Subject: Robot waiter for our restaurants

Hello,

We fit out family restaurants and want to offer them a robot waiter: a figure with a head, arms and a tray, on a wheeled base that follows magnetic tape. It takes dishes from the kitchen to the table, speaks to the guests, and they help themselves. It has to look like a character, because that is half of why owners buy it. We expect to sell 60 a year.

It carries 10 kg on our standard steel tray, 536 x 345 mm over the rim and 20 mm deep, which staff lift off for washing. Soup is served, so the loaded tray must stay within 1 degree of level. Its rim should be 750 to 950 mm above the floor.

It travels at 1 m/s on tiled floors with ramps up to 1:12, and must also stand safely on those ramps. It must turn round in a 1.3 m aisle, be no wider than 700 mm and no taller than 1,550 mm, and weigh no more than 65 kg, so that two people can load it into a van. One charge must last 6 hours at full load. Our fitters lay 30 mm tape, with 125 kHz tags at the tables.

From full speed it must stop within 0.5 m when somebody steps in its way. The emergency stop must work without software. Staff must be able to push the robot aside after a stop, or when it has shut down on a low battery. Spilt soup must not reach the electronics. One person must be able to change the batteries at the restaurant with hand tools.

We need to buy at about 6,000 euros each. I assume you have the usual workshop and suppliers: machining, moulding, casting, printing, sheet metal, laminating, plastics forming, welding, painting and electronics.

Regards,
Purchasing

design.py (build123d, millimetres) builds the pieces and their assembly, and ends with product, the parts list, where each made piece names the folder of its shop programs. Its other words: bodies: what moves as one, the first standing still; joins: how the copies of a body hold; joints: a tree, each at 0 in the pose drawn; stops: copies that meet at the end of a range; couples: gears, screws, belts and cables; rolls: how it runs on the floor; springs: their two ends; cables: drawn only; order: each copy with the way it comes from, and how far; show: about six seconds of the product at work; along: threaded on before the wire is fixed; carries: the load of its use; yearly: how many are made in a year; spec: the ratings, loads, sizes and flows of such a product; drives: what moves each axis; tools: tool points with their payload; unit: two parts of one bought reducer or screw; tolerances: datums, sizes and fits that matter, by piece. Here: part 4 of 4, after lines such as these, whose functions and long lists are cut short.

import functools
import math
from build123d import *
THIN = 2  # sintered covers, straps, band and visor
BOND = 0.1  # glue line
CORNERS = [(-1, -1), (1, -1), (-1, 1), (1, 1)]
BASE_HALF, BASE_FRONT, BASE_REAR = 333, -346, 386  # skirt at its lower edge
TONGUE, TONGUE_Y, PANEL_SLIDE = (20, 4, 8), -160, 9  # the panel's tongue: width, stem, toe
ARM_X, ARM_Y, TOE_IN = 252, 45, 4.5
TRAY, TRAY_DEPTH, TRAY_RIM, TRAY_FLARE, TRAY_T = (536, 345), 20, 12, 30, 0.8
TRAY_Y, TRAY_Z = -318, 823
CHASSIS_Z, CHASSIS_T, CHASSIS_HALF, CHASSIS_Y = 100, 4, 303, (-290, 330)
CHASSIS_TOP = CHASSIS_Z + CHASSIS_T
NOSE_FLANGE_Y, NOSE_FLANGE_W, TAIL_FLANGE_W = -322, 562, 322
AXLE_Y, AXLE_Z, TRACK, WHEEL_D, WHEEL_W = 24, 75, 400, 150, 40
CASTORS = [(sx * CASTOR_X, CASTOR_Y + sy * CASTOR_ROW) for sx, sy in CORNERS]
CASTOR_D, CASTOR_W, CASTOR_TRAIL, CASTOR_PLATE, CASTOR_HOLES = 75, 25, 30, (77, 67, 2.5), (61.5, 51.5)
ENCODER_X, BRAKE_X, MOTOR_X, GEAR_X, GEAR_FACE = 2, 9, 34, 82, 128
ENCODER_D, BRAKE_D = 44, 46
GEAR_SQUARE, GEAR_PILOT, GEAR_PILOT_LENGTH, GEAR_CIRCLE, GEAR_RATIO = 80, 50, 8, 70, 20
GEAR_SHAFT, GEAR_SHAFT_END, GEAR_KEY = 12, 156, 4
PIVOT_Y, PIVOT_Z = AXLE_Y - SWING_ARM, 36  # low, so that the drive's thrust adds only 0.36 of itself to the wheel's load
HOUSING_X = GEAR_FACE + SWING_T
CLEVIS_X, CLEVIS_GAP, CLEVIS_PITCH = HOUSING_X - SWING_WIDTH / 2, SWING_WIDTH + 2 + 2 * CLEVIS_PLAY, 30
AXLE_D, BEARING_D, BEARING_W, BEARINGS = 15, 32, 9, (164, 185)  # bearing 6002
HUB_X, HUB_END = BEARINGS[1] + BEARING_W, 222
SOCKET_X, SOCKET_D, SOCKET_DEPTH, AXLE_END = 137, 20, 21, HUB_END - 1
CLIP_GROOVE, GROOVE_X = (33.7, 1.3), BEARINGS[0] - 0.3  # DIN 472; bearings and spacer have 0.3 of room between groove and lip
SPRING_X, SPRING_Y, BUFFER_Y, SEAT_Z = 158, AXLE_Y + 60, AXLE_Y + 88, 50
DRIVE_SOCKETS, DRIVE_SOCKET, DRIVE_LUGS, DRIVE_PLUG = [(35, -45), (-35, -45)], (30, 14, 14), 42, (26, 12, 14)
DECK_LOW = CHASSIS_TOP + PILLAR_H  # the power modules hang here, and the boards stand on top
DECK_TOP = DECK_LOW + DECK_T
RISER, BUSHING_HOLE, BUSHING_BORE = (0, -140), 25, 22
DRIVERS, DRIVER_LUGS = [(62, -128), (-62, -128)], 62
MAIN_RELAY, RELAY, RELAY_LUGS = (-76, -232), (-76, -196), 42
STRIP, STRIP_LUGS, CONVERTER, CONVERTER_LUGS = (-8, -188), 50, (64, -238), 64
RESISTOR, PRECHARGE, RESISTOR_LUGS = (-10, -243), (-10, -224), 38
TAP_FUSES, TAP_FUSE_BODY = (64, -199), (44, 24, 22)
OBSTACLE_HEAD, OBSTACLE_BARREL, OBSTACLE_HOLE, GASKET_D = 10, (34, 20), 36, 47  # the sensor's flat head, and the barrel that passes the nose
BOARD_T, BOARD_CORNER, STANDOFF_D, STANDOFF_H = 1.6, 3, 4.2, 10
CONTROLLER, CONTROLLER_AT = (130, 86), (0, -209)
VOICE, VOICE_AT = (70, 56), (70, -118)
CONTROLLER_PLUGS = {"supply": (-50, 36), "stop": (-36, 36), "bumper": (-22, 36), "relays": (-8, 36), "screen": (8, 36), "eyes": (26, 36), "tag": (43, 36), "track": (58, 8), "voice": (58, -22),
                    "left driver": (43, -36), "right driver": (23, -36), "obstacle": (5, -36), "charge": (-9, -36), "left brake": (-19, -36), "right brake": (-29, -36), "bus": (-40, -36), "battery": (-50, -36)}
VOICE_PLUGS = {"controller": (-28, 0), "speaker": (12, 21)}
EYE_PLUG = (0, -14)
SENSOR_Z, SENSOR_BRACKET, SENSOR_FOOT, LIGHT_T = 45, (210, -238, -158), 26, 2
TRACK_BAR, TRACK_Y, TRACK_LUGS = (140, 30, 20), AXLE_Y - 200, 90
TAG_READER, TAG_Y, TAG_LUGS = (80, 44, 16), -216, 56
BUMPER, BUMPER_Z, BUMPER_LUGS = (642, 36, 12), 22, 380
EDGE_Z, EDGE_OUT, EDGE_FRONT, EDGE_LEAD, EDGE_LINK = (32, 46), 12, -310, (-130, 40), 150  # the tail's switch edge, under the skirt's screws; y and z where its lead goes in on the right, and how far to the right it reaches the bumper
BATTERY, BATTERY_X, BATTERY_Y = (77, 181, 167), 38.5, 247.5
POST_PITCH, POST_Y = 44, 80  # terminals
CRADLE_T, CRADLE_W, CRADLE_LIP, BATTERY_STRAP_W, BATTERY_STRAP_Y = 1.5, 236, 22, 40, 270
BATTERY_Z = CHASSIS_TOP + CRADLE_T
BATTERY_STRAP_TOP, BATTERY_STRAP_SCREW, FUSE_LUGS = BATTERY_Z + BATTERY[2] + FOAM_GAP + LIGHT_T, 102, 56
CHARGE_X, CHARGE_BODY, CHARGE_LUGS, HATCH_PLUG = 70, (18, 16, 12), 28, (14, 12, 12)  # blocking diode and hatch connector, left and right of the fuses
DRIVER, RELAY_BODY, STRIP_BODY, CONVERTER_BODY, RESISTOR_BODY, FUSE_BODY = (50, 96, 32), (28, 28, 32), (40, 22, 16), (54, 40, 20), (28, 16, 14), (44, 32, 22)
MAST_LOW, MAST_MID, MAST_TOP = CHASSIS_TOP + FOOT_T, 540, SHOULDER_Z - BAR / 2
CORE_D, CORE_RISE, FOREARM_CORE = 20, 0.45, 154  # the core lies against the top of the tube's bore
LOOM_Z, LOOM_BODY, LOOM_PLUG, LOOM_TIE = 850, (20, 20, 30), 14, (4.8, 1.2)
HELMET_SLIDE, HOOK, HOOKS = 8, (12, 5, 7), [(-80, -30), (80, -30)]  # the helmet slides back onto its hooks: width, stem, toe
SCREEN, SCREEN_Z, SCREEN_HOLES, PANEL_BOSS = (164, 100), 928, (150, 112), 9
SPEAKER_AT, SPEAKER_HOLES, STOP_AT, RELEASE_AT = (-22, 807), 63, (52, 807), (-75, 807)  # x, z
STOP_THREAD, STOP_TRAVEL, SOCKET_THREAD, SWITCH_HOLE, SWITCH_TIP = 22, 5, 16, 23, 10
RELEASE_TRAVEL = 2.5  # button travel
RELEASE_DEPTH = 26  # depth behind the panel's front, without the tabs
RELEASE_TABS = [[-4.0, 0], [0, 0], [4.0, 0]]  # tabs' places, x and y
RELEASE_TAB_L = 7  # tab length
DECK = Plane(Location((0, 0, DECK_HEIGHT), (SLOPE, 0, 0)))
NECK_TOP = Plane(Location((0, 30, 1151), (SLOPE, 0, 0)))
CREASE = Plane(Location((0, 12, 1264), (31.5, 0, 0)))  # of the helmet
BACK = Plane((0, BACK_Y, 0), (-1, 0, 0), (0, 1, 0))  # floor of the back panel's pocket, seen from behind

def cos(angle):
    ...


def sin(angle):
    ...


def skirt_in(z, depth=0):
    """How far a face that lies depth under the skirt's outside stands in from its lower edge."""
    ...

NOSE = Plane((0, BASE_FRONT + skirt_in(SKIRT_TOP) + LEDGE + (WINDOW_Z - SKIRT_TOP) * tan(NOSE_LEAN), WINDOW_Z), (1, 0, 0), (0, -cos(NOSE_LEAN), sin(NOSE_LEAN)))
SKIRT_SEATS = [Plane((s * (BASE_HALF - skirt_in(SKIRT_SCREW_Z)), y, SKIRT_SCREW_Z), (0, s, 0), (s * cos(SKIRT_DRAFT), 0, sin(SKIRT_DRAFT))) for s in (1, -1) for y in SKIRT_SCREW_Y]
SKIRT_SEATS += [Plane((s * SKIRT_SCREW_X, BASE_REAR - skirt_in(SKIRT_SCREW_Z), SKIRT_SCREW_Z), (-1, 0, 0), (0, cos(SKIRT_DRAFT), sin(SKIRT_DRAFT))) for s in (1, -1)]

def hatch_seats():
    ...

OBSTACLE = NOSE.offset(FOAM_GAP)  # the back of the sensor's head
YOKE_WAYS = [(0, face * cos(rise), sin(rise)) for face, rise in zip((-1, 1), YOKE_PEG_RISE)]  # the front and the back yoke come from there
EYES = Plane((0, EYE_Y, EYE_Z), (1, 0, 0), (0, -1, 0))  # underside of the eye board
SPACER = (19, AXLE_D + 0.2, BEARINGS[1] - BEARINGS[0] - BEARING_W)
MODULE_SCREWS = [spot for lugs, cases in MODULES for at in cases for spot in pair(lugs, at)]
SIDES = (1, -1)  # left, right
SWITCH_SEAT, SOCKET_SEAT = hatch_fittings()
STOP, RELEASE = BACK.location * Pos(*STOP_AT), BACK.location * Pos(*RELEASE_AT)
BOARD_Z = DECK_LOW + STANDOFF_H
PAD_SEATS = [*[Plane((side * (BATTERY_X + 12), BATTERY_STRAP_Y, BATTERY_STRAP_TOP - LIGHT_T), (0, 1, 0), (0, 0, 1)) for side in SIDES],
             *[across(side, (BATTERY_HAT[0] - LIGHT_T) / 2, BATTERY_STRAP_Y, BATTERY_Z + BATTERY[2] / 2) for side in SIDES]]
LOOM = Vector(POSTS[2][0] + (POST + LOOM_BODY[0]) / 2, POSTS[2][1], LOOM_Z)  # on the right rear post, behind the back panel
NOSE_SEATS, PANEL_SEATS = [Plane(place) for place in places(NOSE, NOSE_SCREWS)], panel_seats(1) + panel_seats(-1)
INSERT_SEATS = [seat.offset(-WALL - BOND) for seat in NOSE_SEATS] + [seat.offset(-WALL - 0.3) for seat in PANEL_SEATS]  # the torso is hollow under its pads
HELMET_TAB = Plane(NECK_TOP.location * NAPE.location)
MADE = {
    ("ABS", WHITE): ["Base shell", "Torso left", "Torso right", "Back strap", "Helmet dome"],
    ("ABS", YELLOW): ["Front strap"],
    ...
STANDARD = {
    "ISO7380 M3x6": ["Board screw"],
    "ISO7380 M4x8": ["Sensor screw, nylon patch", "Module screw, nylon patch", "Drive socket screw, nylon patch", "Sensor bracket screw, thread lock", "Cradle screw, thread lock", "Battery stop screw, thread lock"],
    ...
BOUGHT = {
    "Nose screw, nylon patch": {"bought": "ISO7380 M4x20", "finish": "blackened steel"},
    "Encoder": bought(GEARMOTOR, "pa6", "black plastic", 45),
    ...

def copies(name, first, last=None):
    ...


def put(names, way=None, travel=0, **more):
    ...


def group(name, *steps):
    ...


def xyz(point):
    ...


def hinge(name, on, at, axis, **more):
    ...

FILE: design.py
RISE, FALL, FORE, AFT, LEFT, RIGHT = (0, 0, 1), (0, 0, -1), (0, -1, 0), (0, 1, 0), (1, 0, 0), (-1, 0, 0)
HANDS = [(1, 1, "left"), (2, -1, "right")]  # copy, side, name
CASTOR_NAMES = ["front right", "front left", "rear right", "rear left"]
DROOP, BUMP = -8.2, 8.6


def drive_steps(n, side, name):
    out, inward, first, second = (side, 0, 0), (-side, 0, 0), 2 * n - 1, 2 * n
    return [
        group(f"{name} drive",
              put(f"Axle-{n}"),
              put([f"Bearing inner ring-{first}", f"Bearing outer ring-{first}"], out, 60),
              put(f"Bearing spacer-{n}", out, 50),
              put([f"Bearing inner ring-{second}", f"Bearing outer ring-{second}"], out, 40),
              put(f"Bearing housing-{n}", out, 90),
              put(f"Bearing circlip-{n}", inward, 35),
              put(f"Swing bracket {name}-1", inward, 50),
              put(f"Pivot bush-{first}", out, 12), put(f"Pivot bush-{second}", inward, 12),
              put([f"{part}-{n}" for part in ("Gearbox housing", "Gearbox output", "Motor stator", "Motor rotor", "Motor brake", "Encoder")], inward, 35),
              put(copies("Housing screw, thread lock", 4 * n - 3, 4 * n), out, 30),
              put(f"Wheel key-{n}", RISE, 10),
              put([f"Wheel centre-{n}", f"Wheel tread-{n}"], out, 45),
              put(f"Wheel washer-{n}", out, 5), put(f"Wheel screw, thread lock-{n}", out, 15)),
        put(f"Spring-{n}", FALL, 90),
        put(f"@{name} drive", FALL, 150),
        put(f"Pivot pin-{n}", path=[[side * 82, 0, 0], [0, 0, -80]]),
        put(f"Pin circlip-{first}", out, 8), put(f"Pin circlip-{second}", inward, 8),
        put(f"Droop washer-{n}", FALL, 20), put(f"Droop screw, thread lock-{n}", FALL, 20),
        put([f"Drive socket-{n}", f"Drive plug-{n}"], RISE, 20), put(copies("Drive socket screw, nylon patch", first, second), RISE, 12)]


def arm_steps(n, side, name):
    wide, ahead = Vector(cos(TOE_IN), -side * sin(TOE_IN), 0), (-side * sin(TOE_IN), -cos(TOE_IN), 0)
    return [
        group(f"{name} arm",
              put(f"Arm tube {name}-1"),
              put(f"Arm tang-{n}", AFT, 20), put(f"Forearm core-{n}", ahead, FOREARM_CORE + 5),
              put(f"Hand-{n}", ahead, 100),
              put(f"Forearm left half-{n}", wide, 60), put(copies("Arm dowel", 4 * n - 3, 4 * n - 2), -wide, 10), put(f"Forearm right half-{n}", -wide, 60),
              put(f"Upper arm inner {name}-1", (-side, 0, 0), 240), put(copies("Arm dowel", 4 * n - 1, 4 * n), wide * side, 10), put(f"Upper arm outer {name}-1", wide * side, 60),
              put(f"Arm collar-{n}", (-side, 0, 0), 190)),
        put(f"@{name} arm", (side, 0, 0), 230),
        put(copies("Arm bolt, thread lock", 2 * n - 1, 2 * n), AFT, 200)]


def pad_steps(n):
    return [group(f"pad {n}", put(f"Insert pad-{n}"), put(f"Pad insert-{n}", INSERT_SEATS[n - 1].z_dir, 10)), put(f"@pad {n}", -INSERT_SEATS[n - 1].z_dir, 15)]


# Service: batteries and their fuses are changed through the tail hatch; the controller's plugs, fuses and programming header lie under the nose panel, the eyes under the helmet.
# The rest is done from below, on trestles, with the body on. A drive drops out after one circlip, its pin and the droop screw; its leads let it down 150, and are then unplugged through
# the empty cut-out; its wheel comes off on the bench. With the floor sensors' bracket off, drivers, relays, converter, resistors and tap fuses are in view through the service opening.
ORDER = [
    put("Chassis-1"), put("Cross member-1", RISE, 20), put("Cross member-2", FALL, 20),
    put(copies("Weld nut M8", 1, 16) + copies("Weld nut M6", 1, 6), RISE, 10), *[put(f"Weld nut M5-{n}", -seat.z_dir, 10) for n, seat in enumerate(SKIRT_SEATS, 1)],
    put(copies("Clevis dowel", 1, 4), FALL, 15), *[put(f"Skirt dowel-{n}", seat.z_dir, 15) for n, seat in enumerate(SKIRT_SEATS[:4], 1)],
    *[put([f"Castor {part}-{n}" for part in ("plate", "fork", "wheel")], FALL, 70) for n in range(1, 5)],
    put(copies("Castor screw, thread lock", 1, 16), path=[[0, 0, -18], [0, -20, -100]]),  # clear of the castors' axle ends
    put(copies("Clevis", 1, 2), FALL, 70), put(copies("Clevis screw, thread lock", 1, 4), FALL, 50),
    put(copies("Spring rod", 1, 2), FALL, 80), put(copies("Rod nut", 1, 2), RISE, 20), put(copies("Bump stop", 1, 2), FALL, 70),
    *[step for hand in HANDS for step in drive_steps(*hand)],
    put("Bumper switch edge-1", FORE, 20), put(copies("Bumper screw, thread lock", 1, 2), AFT, 12),
    put(copies("Pillar", 1, 4), RISE, 10), put(copies("Pillar screw, thread lock", 1, 4), FALL, 20),
    put("Battery cradle-1", RISE, 40), put(copies("Cradle screw, thread lock", 1, 4), RISE, 10),
    group("battery strap",
          put("Battery strap-1"), *[put(f"Strap pad-{n}", -seat.z_dir, 10) for n, seat in enumerate(PAD_SEATS, 1)],
          put(["Fuse holder-1", "Charge diode-1"], RISE, 10), put(["Hatch socket-1", "Hatch plug-1"], RISE, 10),
          put(copies("Fuse holder screw", 1, 6), FALL, 15), put(copies("Fuse holder nut", 1, 6), RISE, 10)),
    put("@battery strap", RISE, 40), put(copies("Battery strap screw, thread lock", 1, 2), RISE, 12),
    group("deck",
          put("Deck-1"), put(copies("Module nut", 1, len(MODULE_SCREWS)), RISE, 10), put(copies("Standoff", 1, 8), FALL, 12), put("Deck bushing-1", RISE, 10),
          put([*copies("Motor driver", 1, 2), "Main relay-1", "Drive relay-1", "Terminal strip-1", "Converter-1", "Braking resistor-1", "Precharge resistor-1", "Tap fuse holder-1"], FALL, 40),
          put(["Controller board-1", "Voice board-1"], RISE, 10), put(copies("Board screw", 1, 8), RISE, 10), put(copies("Module screw, nylon patch", 1, len(MODULE_SCREWS)), FALL, 15)),
    put("@deck", RISE, 60), put(copies("Pillar screw, thread lock", 5, 8), RISE, 20),
    group("floor sensors", put("Sensor bracket-1"), put(["Track sensor-1", "Tag reader-1"], FALL, 10), put(copies("Sensor screw, nylon patch", 1, 4), RISE, 12)),
    put("@floor sensors", FALL, 100), put(copies("Sensor bracket screw, thread lock", 1, 4), FALL, 12),
    group("mast",
          put("Mast post-1"), put("Mast rail-4", LEFT, 40), put("Mast post-2", LEFT, 40),
          *[put(f"Mast rail-{n}", AFT, 40) for n in (1, 2, 5, 6, 3)], put(copies("Mast post", 3, 4), AFT, 40), put(copies("Mast foot", 1, 4), FALL, 20),
          put("Shoulder bar-1", RISE, 20)),
    put("@mast", RISE, 200), put(copies("Mast screw, thread lock", 1, 4), FALL, 15),
    put(["Loom socket-1", "Loom plug-1"], LEFT, 20), put("Cable tie-1", in_place="tied"),
    *[group(f"{name} half", put(f"Torso {name}-1"), *pad_steps(2 * n + 1), *pad_steps(2 * n + 2)) for n, _, name in HANDS],
    *[group(f"{name} shoulder", put(f"Shoulder pad {name}-1"), put(copies("Pad dowel", 2 * n - 1, 2 * n), (-side, 0, 0), 15)) for n, side, name in HANDS],
    group("torso",
          put("Waist ring-1"), put(copies("Waist insert", 1, 4), -DECK.z_dir, 10), put("@left half", LEFT, 200), put("@right half", RIGHT, 200),
          put("Front strap-1", FORE, 40), put("Back strap-1", AFT, 40), put("Waist band left-1", LEFT, 140), put("Waist band right-1", RIGHT, 140),
          put("Front yoke-1", YOKE_WAYS[0], 120), put("Back yoke-1", YOKE_WAYS[1], 120),
          put("@left shoulder", LEFT, 90), put("@right shoulder", RIGHT, 90),
          put("Neck-1", RISE, 60), put(copies("Neck insert", 1, 2), NECK_TOP.z_dir, 10)),
    group("body",
          put("Base shell-1"), put("Upstand-1", DECK.z_dir, 15), *[put(f"Skirt pad-{n}", -seat.z_dir, 20) for n, seat in enumerate(SKIRT_SEATS, 1)], *pad_steps(1), *pad_steps(2), put("Hatch frame-1", FORE, 30),
          *[put(f"Hatch insert-{n}", -seat.z_dir, 12) for n, seat in enumerate(hatch_seats(), 1)],
          put("@torso", DECK.z_dir, 20), put(copies("Waist screw, nylon patch", 1, 4), -DECK.z_dir, 12)),
    put("@body", RISE, 1150),
    *[put(f"Skirt {part}-{n}", seat.z_dir, 30) for n, seat in enumerate(SKIRT_SEATS, 1) for part in ("washer", "screw, nylon patch")],
    put("Tail switch edge-1", AFT, 720),
    *[step for hand in HANDS for step in arm_steps(*hand)],
    put("Nose panel-1", path=[xyz(DECK.y_dir * -PANEL_SLIDE), xyz(DECK.z_dir * 50)]),
    group("obstacle sensor", put("Obstacle sensor-1"), put("Sensor gasket-1", -NOSE.z_dir, 30)),
    put("@obstacle sensor", NOSE.z_dir, 40), put(copies("Nose screw, nylon patch", 1, 2), NOSE.z_dir, 25),
    group("eyes", put("Eye bracket-1"), put(copies("Standoff", 9, 12), AFT, 12), put("Eye board-1", FORE, 10), put(copies("Board screw", 9, 12), FORE, 10)),
    put("@eyes", NECK_TOP.z_dir, 10), put(copies("Eye bracket screw, nylon patch", 1, 2), NECK_TOP.z_dir, 10),  # their lead is plugged in now, in the open
    group("helmet",
          put("Helmet dome-1"), put("Visor-1", -CREASE.z_dir, 130), put("Helmet jaw-1", -CREASE.z_dir, 20), put(copies("Helmet insert", 1, 2), HELMET_TAB.z_dir, 10)),
    put("@helmet", path=[xyz(NECK_TOP.y_dir * -HELMET_SLIDE), xyz(NECK_TOP.z_dir * 190)]), put(copies("Helmet screw, nylon patch", 1, 2), HELMET_TAB.z_dir, 25),
    group("back panel",
          put("Back panel-1"), put("Touch screen-1", FORE, 15), put(["Speaker-1", "Speaker cone-1"], FORE, 15), put(copies("Tapping screw", 1, 8), FORE, 12),
          put(["Emergency stop button-1", "Emergency stop head-1"], AFT, 20), put("Emergency stop nut-1", FORE, 15), put("Emergency stop contacts-1", FORE, 15),
          put(["Brake release switch-1", "Brake release button-1"], AFT, 40), put("Brake release nut-1", FORE, 35)),
    put("@back panel", AFT, 100), *[put(f"Back panel screw, nylon patch-{n}", seat.z_dir, 15) for n, seat in enumerate(PANEL_SEATS, 1)],
    put("Battery-1", AFT, 240), put("Battery-2", AFT, 240),
    group("battery stop", put("Battery stop-1"), put("Battery pad-1", FORE, 10)),
    put("@battery stop", AFT, 50), put(copies("Battery stop screw, thread lock", 1, 2), RISE, 12),
    group("hatch",
          put("Tail hatch-1"), put(["Main switch-1", "Main switch rocker-1"], SWITCH_SEAT.z_dir, 30),
          put("Charge socket-1", -SOCKET_SEAT.z_dir, 15), put("Charge socket nut-1", SOCKET_SEAT.z_dir, 15)),
    put("@hatch", (0, 0.8, 0.6), 60), *[put(f"Hatch screw, nylon patch-{n}", seat.z_dir, 30) for n, seat in enumerate(hatch_seats(), 1)],
    put(["Tray rail left-1", "Tray rail right-1"], RISE, 20), put(copies("Rail screw, thread lock", 1, 4), RISE, 35), put("Tray-1", RISE, 30),
]

GLUED = {
    "Base shell-1": [*copies("Skirt pad", 1, 6), *copies("Insert pad", 1, 2), "Hatch frame-1", "Upstand-1", "Tail switch edge-1"], "Obstacle sensor-1": ["Sensor gasket-1"],
    **{f"Upper arm inner {name}-1": [f"Arm collar-{n}"] for n, _, name in HANDS},
    "Battery stop-1": ["Battery pad-1"], "Battery strap-1": copies("Strap pad", 1, 4),
    **{f"Torso {name}-1": ["Waist ring-1", "Front strap-1", "Back strap-1", "Front yoke-1", "Back yoke-1", f"Waist band {name}-1", f"Shoulder pad {name}-1", *copies("Insert pad", 2 * n + 1, 2 * n + 2)] for n, _, name in HANDS},
    **{f"Shoulder pad {name}-1": copies("Pad dowel", 2 * n - 1, 2 * n) for n, _, name in HANDS},
    "Neck-1": ["Front yoke-1", "Back yoke-1"], "Helmet dome-1": ["Helmet jaw-1", "Visor-1"],
    **{f"Arm tube {name}-1": [f"Upper arm outer {name}-1", f"Upper arm inner {name}-1", f"Forearm left half-{n}", f"Forearm right half-{n}", f"Hand-{n}", f"Forearm core-{n}"] for n, _, name in HANDS},
    **{f"Upper arm outer {name}-1": [f"Upper arm inner {name}-1"] for _, _, name in HANDS}, **{f"Forearm left half-{n}": [f"Forearm right half-{n}"] for n in (1, 2)},
}
WELDED = {
    "Chassis-1": [*copies("Cross member", 1, 2), *copies("Weld nut M8", 1, 16), *copies("Weld nut M6", 1, 6), *copies("Weld nut M5", 1, 6)],
    "Mast post-1": ["Mast foot-1", "Mast rail-1", "Mast rail-4", "Mast rail-5"], "Mast post-2": ["Mast foot-2", "Mast rail-2", "Mast rail-4", "Mast rail-6"],
    "Mast post-3": ["Mast foot-3", "Mast rail-1", "Mast rail-3", "Mast rail-5"], "Mast post-4": ["Mast foot-4", "Mast rail-2", "Mast rail-3", "Mast rail-6"],
    "Shoulder bar-1": copies("Mast rail", 5, 6), **{f"Arm tube {name}-1": [f"Arm tang-{n}"] for n, _, name in HANDS},
}
PRESSED = {  # the brass inserts are melted in with a hot tip, and the standoffs and nuts clinched
    "Hatch frame-1": copies("Hatch insert", 1, 4), "Waist ring-1": copies("Waist insert", 1, 4), "Neck-1": copies("Neck insert", 1, 2), "Helmet jaw-1": copies("Helmet insert", 1, 2),
    "Chassis-1": copies("Clevis dowel", 1, 4) + copies("Skirt dowel", 1, 4), **{f"Insert pad-{n}": [f"Pad insert-{n}"] for n in range(1, 7)},
    "Deck-1": copies("Standoff", 1, 8) + copies("Module nut", 1, len(MODULE_SCREWS)), "Eye bracket-1": copies("Standoff", 9, 12), **{f"Swing bracket {name}-1": copies("Pivot bush", 2 * n - 1, 2 * n) for n, _, name in HANDS},
}
SNAPPED = {
    "Tail hatch-1": ["Main switch-1"], "Deck-1": ["Deck bushing-1"],
    **{f"Pivot pin-{n}": copies("Pin circlip", 2 * n - 1, 2 * n) for n in (1, 2)}, **{f"Bearing housing-{n}": [f"Bearing circlip-{n}"] for n in (1, 2)},
}
TIED = {"Cable tie-1": ["Mast post-3", "Loom socket-1"]}
RESTING = {"Tray rail left-1": ["Tray-1"], "Tray rail right-1": ["Tray-1"]}

BODIES = {"frame": ["Chassis-1"], "stop button": ["Emergency stop head-1"], "brake release": ["Brake release button-1"], "main switch": ["Main switch rocker-1"]}
JOINTS = [
    {"name": "stop button", "type": "slide", "on": "frame", "moves": "stop button", "at": xyz(STOP.position), "axis": list(FORE), "range": [0, STOP_TRAVEL], "holds_by": ["Emergency stop button-1", "Emergency stop head-1"]},
    {"name": "brake release", "type": "slide", "on": "frame", "moves": "brake release", "at": xyz(RELEASE.position), "axis": list(FORE), "range": [0, RELEASE_TRAVEL], "holds_by": "hand"},
    hinge("main switch", "frame", SWITCH_SEAT.origin, -SWITCH_SEAT.x_dir, range=[0, 2 * SWITCH_TIP], holds_by=["Main switch-1", "Main switch rocker-1"]),
]
for n, side, name in HANDS:
    BODIES[f"{name} swing"] = [f"Swing bracket {name}-1", *copies("Housing screw, thread lock", 4 * n - 3, 4 * n), *copies("Pivot bush", 2 * n - 1, 2 * n), *copies("Bearing outer ring", 2 * n - 1, 2 * n),
                               *[f"{part}-{n}" for part in ("Encoder", "Motor brake", "Motor stator", "Gearbox housing", "Bearing housing", "Bearing circlip")]]
    BODIES[f"{name} wheel"] = [*copies("Bearing inner ring", 2 * n - 1, 2 * n),
                               *[f"{part}-{n}" for part in ("Axle", "Gearbox output", "Bearing spacer", "Wheel key", "Wheel centre", "Wheel tread", "Wheel washer", "Wheel screw, thread lock")]]
    BODIES[f"{name} rotor"] = [f"Motor rotor-{n}"]
    JOINTS += [hinge(f"{name} swing", "frame", (side * CLEVIS_X, PIVOT_Y, PIVOT_Z), LEFT, range=[DROOP, BUMP], holds_by="load"),  # the spring presses it down, and the floor sets it
               hinge(f"{name} wheel", f"{name} swing", (side * TRACK / 2, AXLE_Y, AXLE_Z), LEFT),
               hinge(f"{name} rotor", f"{name} swing", (side * GEAR_X, AXLE_Y, AXLE_Z), LEFT)]
for n, (name, (x, y)) in enumerate(zip(CASTOR_NAMES, CASTORS), 1):
    BODIES[f"{name} swivel"], BODIES[f"{name} castor"] = [f"Castor fork-{n}"], [f"Castor wheel-{n}"]
    JOINTS += [hinge(f"{name} swivel", "frame", (x, y, CHASSIS_Z), RISE), hinge(f"{name} castor", f"{name} swivel", (x, y + CASTOR_TRAIL, CASTOR_D / 2), LEFT)]


def lead(d, colour, start, *more):
    """A cable through points on the frame; the first and the last have a heading, and the last may name its body."""
    *middle, end = more
    through = [["frame", xyz(start[0]), xyz(start[1])], *[["frame", xyz(point)] for point in middle], [end[2] if end[2:] else "frame", xyz(end[0]), xyz(end[1])]]
    return {"d": d, "finish": f"{colour} rubber", "through": through}


def terminal(n):
    """The batteries' posts from right to left: minus, plus, minus, plus."""
    return (2 * (n // 2) - 1) * BATTERY_X + (n % 2 - 0.5) * POST_PITCH, BATTERY_Y + POST_Y, BATTERY_Z + BATTERY[2]


def under(x, y, depth):
    """A point below the deck."""
    return x, y, DECK_LOW - depth


def pole(n, face):
    """The strip's poles from right to left: plus, plus, minus, minus. face: -1 in front, 1 behind."""
    return under(STRIP[0] + 9 * (n - 1.5), STRIP[1] + face * STRIP_BODY[1] / 2, 9)


def on_case(at, body, x, y, depth):
    """A point on a case under the deck; x and y run from -1 to 1."""
    return under(at[0] + x * body[0] / 2, at[1] + y * body[1] / 2, depth)


def into_socket(side, x):
    """Where the harness enters that side's drive socket, x outward from its middle."""
    return (side * (DRIVE_SOCKETS[0][0] + x), DRIVE_SOCKETS[0][1] - DRIVE_SOCKET[1] / 2, CHASSIS_TOP + 8), AFT


def pigtail(side, name, x, outlet_x, radius):
    """A lead of the drive, from its plug in a high loop to its outlet on top of the motor."""
    x, y = DRIVE_SOCKETS[0][0] + x, DRIVE_SOCKETS[0][1]
    loop = [(side * x, y - 4, 215), (side * (x + outlet_x) / 2, (y + AXLE_Y) / 2, 255), (side * outlet_x, AXLE_Y + 6, 215)]
    return ((side * x, y, CHASSIS_TOP + DRIVE_SOCKET[2] + DRIVE_PLUG[2]), RISE), *loop, ((side * outlet_x, AXLE_Y, AXLE_Z + radius), FALL, f"{name} swing")


def on_fuse(x, face):
    return x, BATTERY_STRAP_Y + face * FUSE_BODY[1] / 2, BATTERY_STRAP_TOP + 15


def on_strap(side, face, y):
    """A point on the blocking diode (left) or the hatch's socket (right); face: -1 toward the right, 1 toward the left."""
    return side * CHARGE_X + face * CHARGE_BODY[1] / 2, BATTERY_STRAP_Y + y, BATTERY_STRAP_TOP + 8


def plug(name, plugs=CONTROLLER_PLUGS, at=CONTROLLER_AT):
    """Where a cable leaves a board on the deck, and where it has turned level toward the riser."""
    foot = Vector(at[0] + plugs[name][0], at[1] + plugs[name][1], BOARD_Z + BOARD_T)
    return (foot, RISE), foot + (Vector(*RISER, foot.Z) - foot).normalized() * 14 + Vector(0, 0, 21)


def riser(n):
    """The nth place in the bundle that passes the deck, above and below it."""
    return [(RISER[0] + 7.5 * cos(36 * n), RISER[1] + 7.5 * sin(36 * n), z) for z in (DECK_TOP + 10, DECK_LOW - 8)]


LOOM_WAYS = [*CORNERS, (0, 0)]


def in_loom(n, z):
    return LOOM + Vector(5 * LOOM_WAYS[n][0], 4.5 * LOOM_WAYS[n][1], z), RISE

def loom(n):
    """The nth cable of the loom, from the deck up inside the mast to the socket."""
    x, y = -65 + 7 * LOOM_WAYS[n][0], 7 * LOOM_WAYS[n][1]
    return [(x + 15, y - 92, 255), (x + 3, y - 25, 310), (x, y + 45, 420), (x, y + 90, MAST_MID), (x - 3, y + 125, 720), in_loom(n, -LOOM_BODY[2])]


def at_back(x, z, depth):
    return BACK.from_local_coords((x, z, -depth)), AFT


SWITCH_TABS = [SWITCH_SEAT.from_local_coords((0, y, -25)) for y in (3.5, -3.5)]
SOCKET_PINS = [SOCKET_SEAT.from_local_coords((3.8 * cos(turn), 3.8 * sin(turn), -THIN - 12)) for turn in (90, 210, 330)]

# 24 V, 20 A: two batteries in series > 20 A fuse > main switch > strip > main relay > drive relay > bus > both motor drivers (limited to 8 A each, for 10 N m); strip > converter.
# All that this fuse guards is 2.5 mm2. The two thin taps to the controller, from the strip (to read the battery) and from the bus (to read it and feed the brakes), start at 2 A fuses.
# 12 V, 5 A: converter > controller, which feeds sensors, screen, voice board and relay coils. 5 V, 0.5 A: the controller's regulator, for its logic and the eye board.
# Each motor (three phases of 1.5 mm2 and Hall lines) and its encoder reach their driver, and its brake the controller, through the drive's plug; each driver has a signal cable to the controller.
# Brakes, 24 V, 0.25 A each: bus > tap fuse > diode > coil > the controller's transistor. They hold 10 N m a wheel, against 2.2 N m on a 1:12 ramp, whenever it stands or has no power.
# Brake release, 24 V, 2 A: battery > 2 A fuse, ahead of the main switch > button on the back > fifth core of the stop cable > a second diode and transistor on the controller, which need no logic. While it is held the robot
# can be pushed, also with the stop button in, the bumper pressed or the main switch off. The brakes lift from 18 V, so a battery that the converter has cut off at 21 V, or the charger, will do.
# To start, the drive relay closes first and charges the drivers through the 22 ohm resistor (1.2 A) that bridges the main relay; at 90% on the bus the main relay closes.
# One NC contact of the stop button, the bumper and the tail's switch edge, which is wired through the bumper, lie in series with the drive relay's coil, the button's other contact with the main relay's. The drive relay, dropped, lays
# the braking resistor across the bus, so the brakes close with no help from the logic: 0.39 m from 1 m/s. The controller reads the bus at each start, and so finds a welded contact.
# It also reads the battery: it shows the charge, takes no new order under 23.6 V and drives home. The converter's cut-out at 21 V is the last resort.
# The obstacle sensor measures range in each direction, from 19 degrees below level to 59 above. Its fields are boxes 730 wide, from 30 to 1400 above the floor, so the robot (690) passes an 800 door.
# Far fields: it slows to 0.15 m/s 1.2 m ahead of the tray and stops 0.5 m ahead. That is 680 from the sensor, which sees what is 30 high from 510 on, so a foot stops it 630 short of the bumper.
# Near field, which the controller selects at a floor tag for bends, ramps and the last metre to a table, and only at 0.15 m/s: it stops 0.1 m ahead of the tray for what is over 110 high.
# The bumper stands 12 proud and is for what lies lower, at that creep speed (9 mm to stop).
# Track sensor, tag reader and obstacle sensor have plugs at both ends of their slack leads; the speaker plugs into the voice board. What goes up the mast passes the loom's plug.
# Charging, 3 A: socket > hatch connector > blocking diode > 5 A fuse > battery, so the socket's pins are dead; its third pin tells the controller, through 47 k and a clamp, not to drive.
# The hatch's leads have loops, and part at the hatch connector and the switch's tabs. The leads end in ring lugs, push-on tabs or keyed plugs, most of which are not drawn
CABLES = [
    lead(3.6, "red", (terminal(1), RISE), (0, BATTERY_Y + POST_Y, 292), (terminal(2), FALL)),
    lead(3.6, "red", (terminal(3), RISE), (56, 314, 292), (24, 308, 290), (on_fuse(0, 1), FORE)),
    lead(3.6, "red", (on_fuse(-12, -1), FORE), (-28, 215, 302), (-46, 250, 310), (SWITCH_TABS[0], SWITCH_SEAT.z_dir)),
    lead(3.6, "red", (SWITCH_TABS[1], -SWITCH_SEAT.z_dir), (-50, 285, 290), (-58, 225, 296), (-40, 130, 295), (-4, 20, 280), (-8, -50, 200), under(-19, -130, 17), (pole(0, 1), FORE)),
    lead(3.6, "black", (terminal(0), RISE), (-54, 305, 296), (-50, 230, 292), (-45, 140, 286), (2, 30, 275), (8, -52, 198), under(19, -135, 17), (pole(2, 1), FORE)),
    lead(3.6, "red", (pole(0, -1), FORE), under(-38, -213, 19), (on_case(MAIN_RELAY, RELAY_BODY, 1, 0.6, 24), RIGHT)),
    lead(3.6, "red", (on_case(MAIN_RELAY, RELAY_BODY, 0, 1, 14), AFT), (on_case(RELAY, RELAY_BODY, 0, -1, 14), AFT)),
    lead(3.6, "red", (on_case(MAIN_RELAY, RELAY_BODY, 1, 0.5, 14), LEFT), (on_case(PRECHARGE, RESISTOR_BODY, -1, 0, 11), LEFT)),
    lead(3.6, "red", (on_case(PRECHARGE, RESISTOR_BODY, 1, 0, 11), LEFT), under(14, -218, 23), under(-20, -208, 31), (on_case(RELAY, RELAY_BODY, 1, -0.6, 28), RIGHT)),
    lead(3.6, "red", (on_case(RELAY, RELAY_BODY, -0.1, 1, 18), AFT), (on_case(DRIVERS[1], DRIVER, -0.6, -1, 18), AFT)),
    lead(3.6, "red", (on_case(RELAY, RELAY_BODY, 1, 0.6, 26), LEFT), under(-10, -180, 26), (on_case(DRIVERS[0], DRIVER, -1, -0.85, 22), LEFT)),
    *[lead(3.6, "black", (pole(3, 1), AFT), (on_case(at, DRIVER, -side, -0.65, 14), (side, 0, 0))) for side, at in zip(SIDES, DRIVERS)],
    *[lead(3.6, colour, (pole(n, -1), FORE), under(14, y, 19), (on_case(CONVERTER, CONVERTER_BODY, -1, place, 14), LEFT)) for colour, n, y, place in (("red", 1, -215, 0.4), ("black", 2, -210, 0.7))],
    lead(3.6, "red", (on_case(RELAY, RELAY_BODY, 1, -0.2, 18), LEFT), under(-48, -220, 25), under(-42, -239, 15), (on_case(RESISTOR, RESISTOR_BODY, -1, 0, 11), LEFT)),
    lead(3.6, "black", (on_case(RESISTOR, RESISTOR_BODY, 1, 0, 11), LEFT), under(24, -230, 13), (pole(3, -1), AFT)),
    lead(3.6, "red", (on_case(STRIP, STRIP_BODY, -0.2, -0.5, 16), FALL), under(4, -198, 32), (on_case(TAP_FUSES, TAP_FUSE_BODY, -1, -0.4, 16), LEFT)),
    lead(3.6, "red", (on_case(DRIVERS[0], DRIVER, -0.4, -1, 16), FORE), (on_case(TAP_FUSES, TAP_FUSE_BODY, -0.55, 1, 16), FORE)),
    *[lead(d, colour, (on_case(at, DRIVER, -side * place, 0.85, DRIVER[2]), FALL), into_socket(side, x))
      for side, at in zip(SIDES, DRIVERS) for d, colour, place, x in ((7, "black", 0.5, 7), (4, "grey", 0.9, -8))],
    *[lead(3.2, "black", *plug(f"{name} brake"), (side * 22 - 4, -150, 244), (side * 24, -75, 222), (side * 26, -62, 175), (side * 32, -76, 134), into_socket(side, -2)) for _, side, name in HANDS],
    *[lead(d, colour, *pigtail(side, name, *way)) for _, side, name in HANDS
      for d, colour, way in ((7, "black", (7, MOTOR_X + 17, 42)), (4, "grey", (-8, BRAKE_X - 3, ENCODER_D / 2)), (3.2, "black", (-2, MOTOR_X - 10, BRAKE_D / 2)))],
    lead(4, "black", *plug("supply"), *riser(3), under(14, -168, 38), under(44, -215, 44), (on_case(CONVERTER, CONVERTER_BODY, 0, 0.2, 20), RISE)),
    lead(4, "black", *plug("relays"), *riser(4), under(-24, -165, 42), under(-60, -190, 50), (on_case(RELAY, RELAY_BODY, 0.3, 0, 32), RISE)),
    lead(3.2, "black", (on_case(RELAY, RELAY_BODY, -0.5, 0, 32), FALL), under(-83, -214, 48), (on_case(MAIN_RELAY, RELAY_BODY, -0.5, 0, 32), RISE)),
    *[lead(2, "red", *plug(name), (x, -170, 243), *riser(n), under(8, -165, 34), under(34, y, 40), (on_case(TAP_FUSES, TAP_FUSE_BODY, -0.75, way, 22), RISE))
      for name, x, n, y, way in (("battery", -22, 5, -198, -0.4), ("bus", -16, 7, -188, 0.4))],
    lead(2, "black", *plug("battery"), (-8, -172, 243), *riser(8), under(-2, -166, 30), (on_case(STRIP, STRIP_BODY, 0.2, 0.5, 16), RISE)),
    *[lead(4, "grey", *plug(f"{name} driver"), (side * 8, -170, 241), *riser(n), under(side * 16, -128, 25), (on_case(at, DRIVER, -side, 0.2, 22), (side, 0, 0))) for (_, side, name), at, n in zip(HANDS, DRIVERS, (9, 6))],
    lead(3.5, "grey", plug("obstacle")[0], (16, -254, 237), (42, -268, 232), (58, -274, 210), (44, -272, 188), (16, -265, 184), (OBSTACLE.from_local_coords((0, 0, -OBSTACLE_BARREL[1])), NOSE.z_dir)),
    lead(4.5, "grey", *plug("track"), *riser(0), under(18, -142, 45), (70, -160, 130), (55, -178, 88), (14, TRACK_Y, 76), ((0, TRACK_Y, SENSOR_Z), FALL)),
    lead(4, "grey", *plug("tag"), *riser(1), under(-6, -142, 48), (-66, -175, 130), (-55, -210, 88), (-14, TAG_Y, 76), ((0, TAG_Y, SENSOR_Z), FALL)),
    lead(3.2, "black", *plug("bumper"), *riser(2), under(0, -136, 50), (-14, -150, 92), (-22, -195, 64), (-12, -255, 58), (0, -298, 24), ((0, NOSE_FLANGE_Y, BUMPER_Z), FORE)),
    lead(3.2, "black", ((-(BASE_HALF + BOND - skirt_in(EDGE_LEAD[1])), *EDGE_LEAD), LEFT), (-290, -130, 41), (-215, -140, 55), (-165, -185, 60), (-155, -250, 42), (-EDGE_LINK, -298, 24), ((-EDGE_LINK, NOSE_FLANGE_Y, BUMPER_Z), FORE)),
    lead(3, "grey", plug("voice")[0], (54, -211, 237), (44, -140, 239), (plug("controller", VOICE_PLUGS, VOICE_AT)[0][0], FALL)),
    lead(5, "grey", *plug("screen"), *loom(0)),
    lead(4, "grey", *plug("eyes"), *loom(1)),
    lead(4, "black", *plug("stop"), *loom(2)),
    lead(3.2, "black", *plug("speaker", VOICE_PLUGS, VOICE_AT), (10, -112, 251), *loom(3)),
    lead(2, "red", (on_fuse(0, -1), FORE), (-8, 205, 305), (-42, 110, 325), (-60, 62, 400), *loom(4)[3:]),
    lead(5, "grey", in_loom(0, LOOM_PLUG), (-66, 100, 925), (-40, 20, 915), (-8, 80, 910), at_back(0, SCREEN_Z - 15, THIN + PANEL_BOSS + 9)),
    lead(4, "grey", in_loom(1, LOOM_PLUG), (-52, 118, 930), (-25, 100, 1000), (-5, 65, 1070), *[NECK_TOP.from_local_coords((0, 0, z)) for z in (-40, 0, 30)], (0, 8, 1232), (EYES.from_local_coords(EYE_PLUG), FORE)),
    lead(4, "black", in_loom(2, LOOM_PLUG), (-62, 115, 905), (-48, 40, 865), (-46, 70, 800), at_back(STOP_AT[0] + 5, STOP_AT[1] - 12, 47)),
    lead(3.2, "black", in_loom(3, LOOM_PLUG), (-45, 125, 898), (-10, 45, 850), (15, 90, 785), at_back(SPEAKER_AT[0], SPEAKER_AT[1] - 26.5, THIN + PANEL_BOSS + 21)),
    *[lead(2, colour, (in_loom(4, LOOM_PLUG)[0] + Vector(x / 4, 0, 0), RISE), (x - 54, 116, 912), (x - 5, 30, 885), (x + 48, 80, 825), (x + 70, 132, 808), at_back(RELEASE_AT[0] - x, RELEASE_AT[1], RELEASE_DEPTH + RELEASE_TAB_L))
      for colour, (x, _) in zip(("red", "orange"), RELEASE_TABS[::2])],
    lead(2.4, "red", (on_fuse(12, -1), FORE), (28, 234, 293), (44, 258, 288), (on_strap(1, -1, -4), LEFT)),
    lead(2.4, "red", (on_strap(1, 1, 0), LEFT), (90, 250, 292), (40, 196, 308), (-50, 200, 310), (-92, 245, 294), (on_strap(-1, -1, -5), LEFT)),
    lead(2.4, "black", (on_strap(-1, -1, 5), RIGHT), (-90, 292, 292), (-70, 320, 296), (terminal(0), FALL)),
    lead(2, "blue", *plug("charge"), (-6, -150, 251), (-40, -40, 280), (-62, 130, 303), (-98, 225, 292), (-98, 262, 287), (on_strap(-1, -1, 0), LEFT)),
    *[lead(d, colour, ((-CHARGE_X, BATTERY_STRAP_Y + 4 * k, BATTERY_STRAP_TOP + CHARGE_BODY[2] + HATCH_PLUG[2]), RISE), (-50, 252 + 4 * k, 332), (0, 226 + 4 * k, 330), (38 - 4 * k, 280, 310), (pin, SOCKET_SEAT.z_dir))
      for d, colour, k, pin in zip((2.4, 2.4, 2), ("red", "black", "blue"), (-1, 0, 1), SOCKET_PINS)],
]

PIECES = {name: {"folder": name.lower().replace(" ", "_"), "material": material, "finish": finish} for (material, finish), names in MADE.items() for name in names}
PIECES["Helmet dome"]["inside"] = "black paint"

product = {
    "name": "Restaurant waiter robot",
    "yearly": 60,
    "pieces": {**PIECES, **{name: {"bought": size} for size, names in STANDARD.items() for name in names}, **BOUGHT},
    "bodies": BODIES,
    "joins": [[other, base, how] for how, table in (("glue", GLUED), ("weld", WELDED), ("press", PRESSED), ("snap", SNAPPED), ("tie", TIED), ("rests", RESTING)) for base, others in table.items() for other in others],
    "joints": JOINTS,
    "stops": [{"joint": f"{name} swing", "at": at, "between": [f"Swing bracket {name}-1", f"{stop}-{n}"]} for n, _, name in HANDS for at, stop in ((DROOP, "Droop washer"), (BUMP, "Bump stop"))],
    "springs": [{"copy": f"Spring-{n}", "from": ["frame", [side * SPRING_X, SPRING_Y, CHASSIS_Z]], "to": [f"{name} swing", [side * SPRING_X, SPRING_Y, SEAT_Z]]} for n, side, name in HANDS],
    "couples": [{"follows": f"{name} rotor", "drive": f"{name} wheel", "ratio": GEAR_RATIO, "between": [f"Motor rotor-{n}", f"Gearbox output-{n}"], "unit": True} for n, _, name in HANDS],
    "drives": [{"joint": f"{name} wheel", "by": [f"Motor stator-{n}", f"Motor rotor-{n}"], "rated": 5, "peak": 10, "speed": 762, "brake": True} for n, _, name in HANDS],
    "rolls": {"along": list(FORE), "wheels": [[f"{name} wheel", f"Wheel tread-{n}"] for n, _, name in HANDS] + [[f"{name} castor", f"Castor wheel-{n}"] for n, name in enumerate(CASTOR_NAMES, 1)]},
    "tools": [{"on": "Tray-1", "at": [0, TRAY_Y, TRAY_Z + TRAY_T], "payload_kg": 10}],
    "carries": [{"on": ["Tray-1"], "newtons": 100}],
    "tolerances": {
        "Bearing housing": {"general": "ISO 2768-mK", "datums": [[0, GEAR_CIRCLE / 2, HOUSING_X], [0, GEAR_PILOT / 2, HOUSING_X + 4]],
                            "features": [{"at": [0, GEAR_PILOT / 2, HOUSING_X + 4], "size": "H7"}, {"at": [0, BEARING_D / 2, BEARINGS[1]], "size": "H7", "position": 0.03, "ra": 0.8},
                                         {"at": [0, BEARING_D / 2 - 1, HUB_X], "place": 0.1}, {"at": [0, BEARING_D / 2 + 0.4, GROOVE_X], "place": 0.1}]},
        "Bearing spacer": {"general": "ISO 2768-mK", "datums": [[SPACER[0] / 2 - 1, 0, 0]], "features": [{"at": [SPACER[0] / 2 - 1, 0, SPACER[2]], "place": 0.05}]},
        "Axle": {"general": "ISO 2768-mK", "datums": [[SOCKET_D / 2 - 1, 0, BEARINGS[0]], [AXLE_D / 2, 0, BEARINGS[1]]],
                 "features": [{"at": [AXLE_D / 2, 0, BEARINGS[1]], "size": "js6", "ra": 0.8}, {"at": [GEAR_SHAFT / 2, 0, SOCKET_X + 10], "size": "H7", "position": 0.03}]},
        "together": [["Chassis", "Clevis"]]},
    "cables": CABLES,
    "order": ORDER,
    "show": [{"light": True, "seconds": 0.5},
             {"move": {"roll": 500, **{f"{name} swivel": 15 for name in CASTOR_NAMES}}, "seconds": 1.6},
             {"move": {"roll": 900, **{f"{name} swivel": 0 for name in CASTOR_NAMES}}, "seconds": 1},
             {"move": {"left swing": BUMP, "right swing": BUMP}, "seconds": 0.4},
             {"move": {"left swing": 0, "right swing": 0}, "seconds": 0.4},
             {"move": {"roll": 1400}, "seconds": 2.2}],
    "spec": {"grams": 61000, "volts": 24, "watts": 65, "run_hours": 6},
}
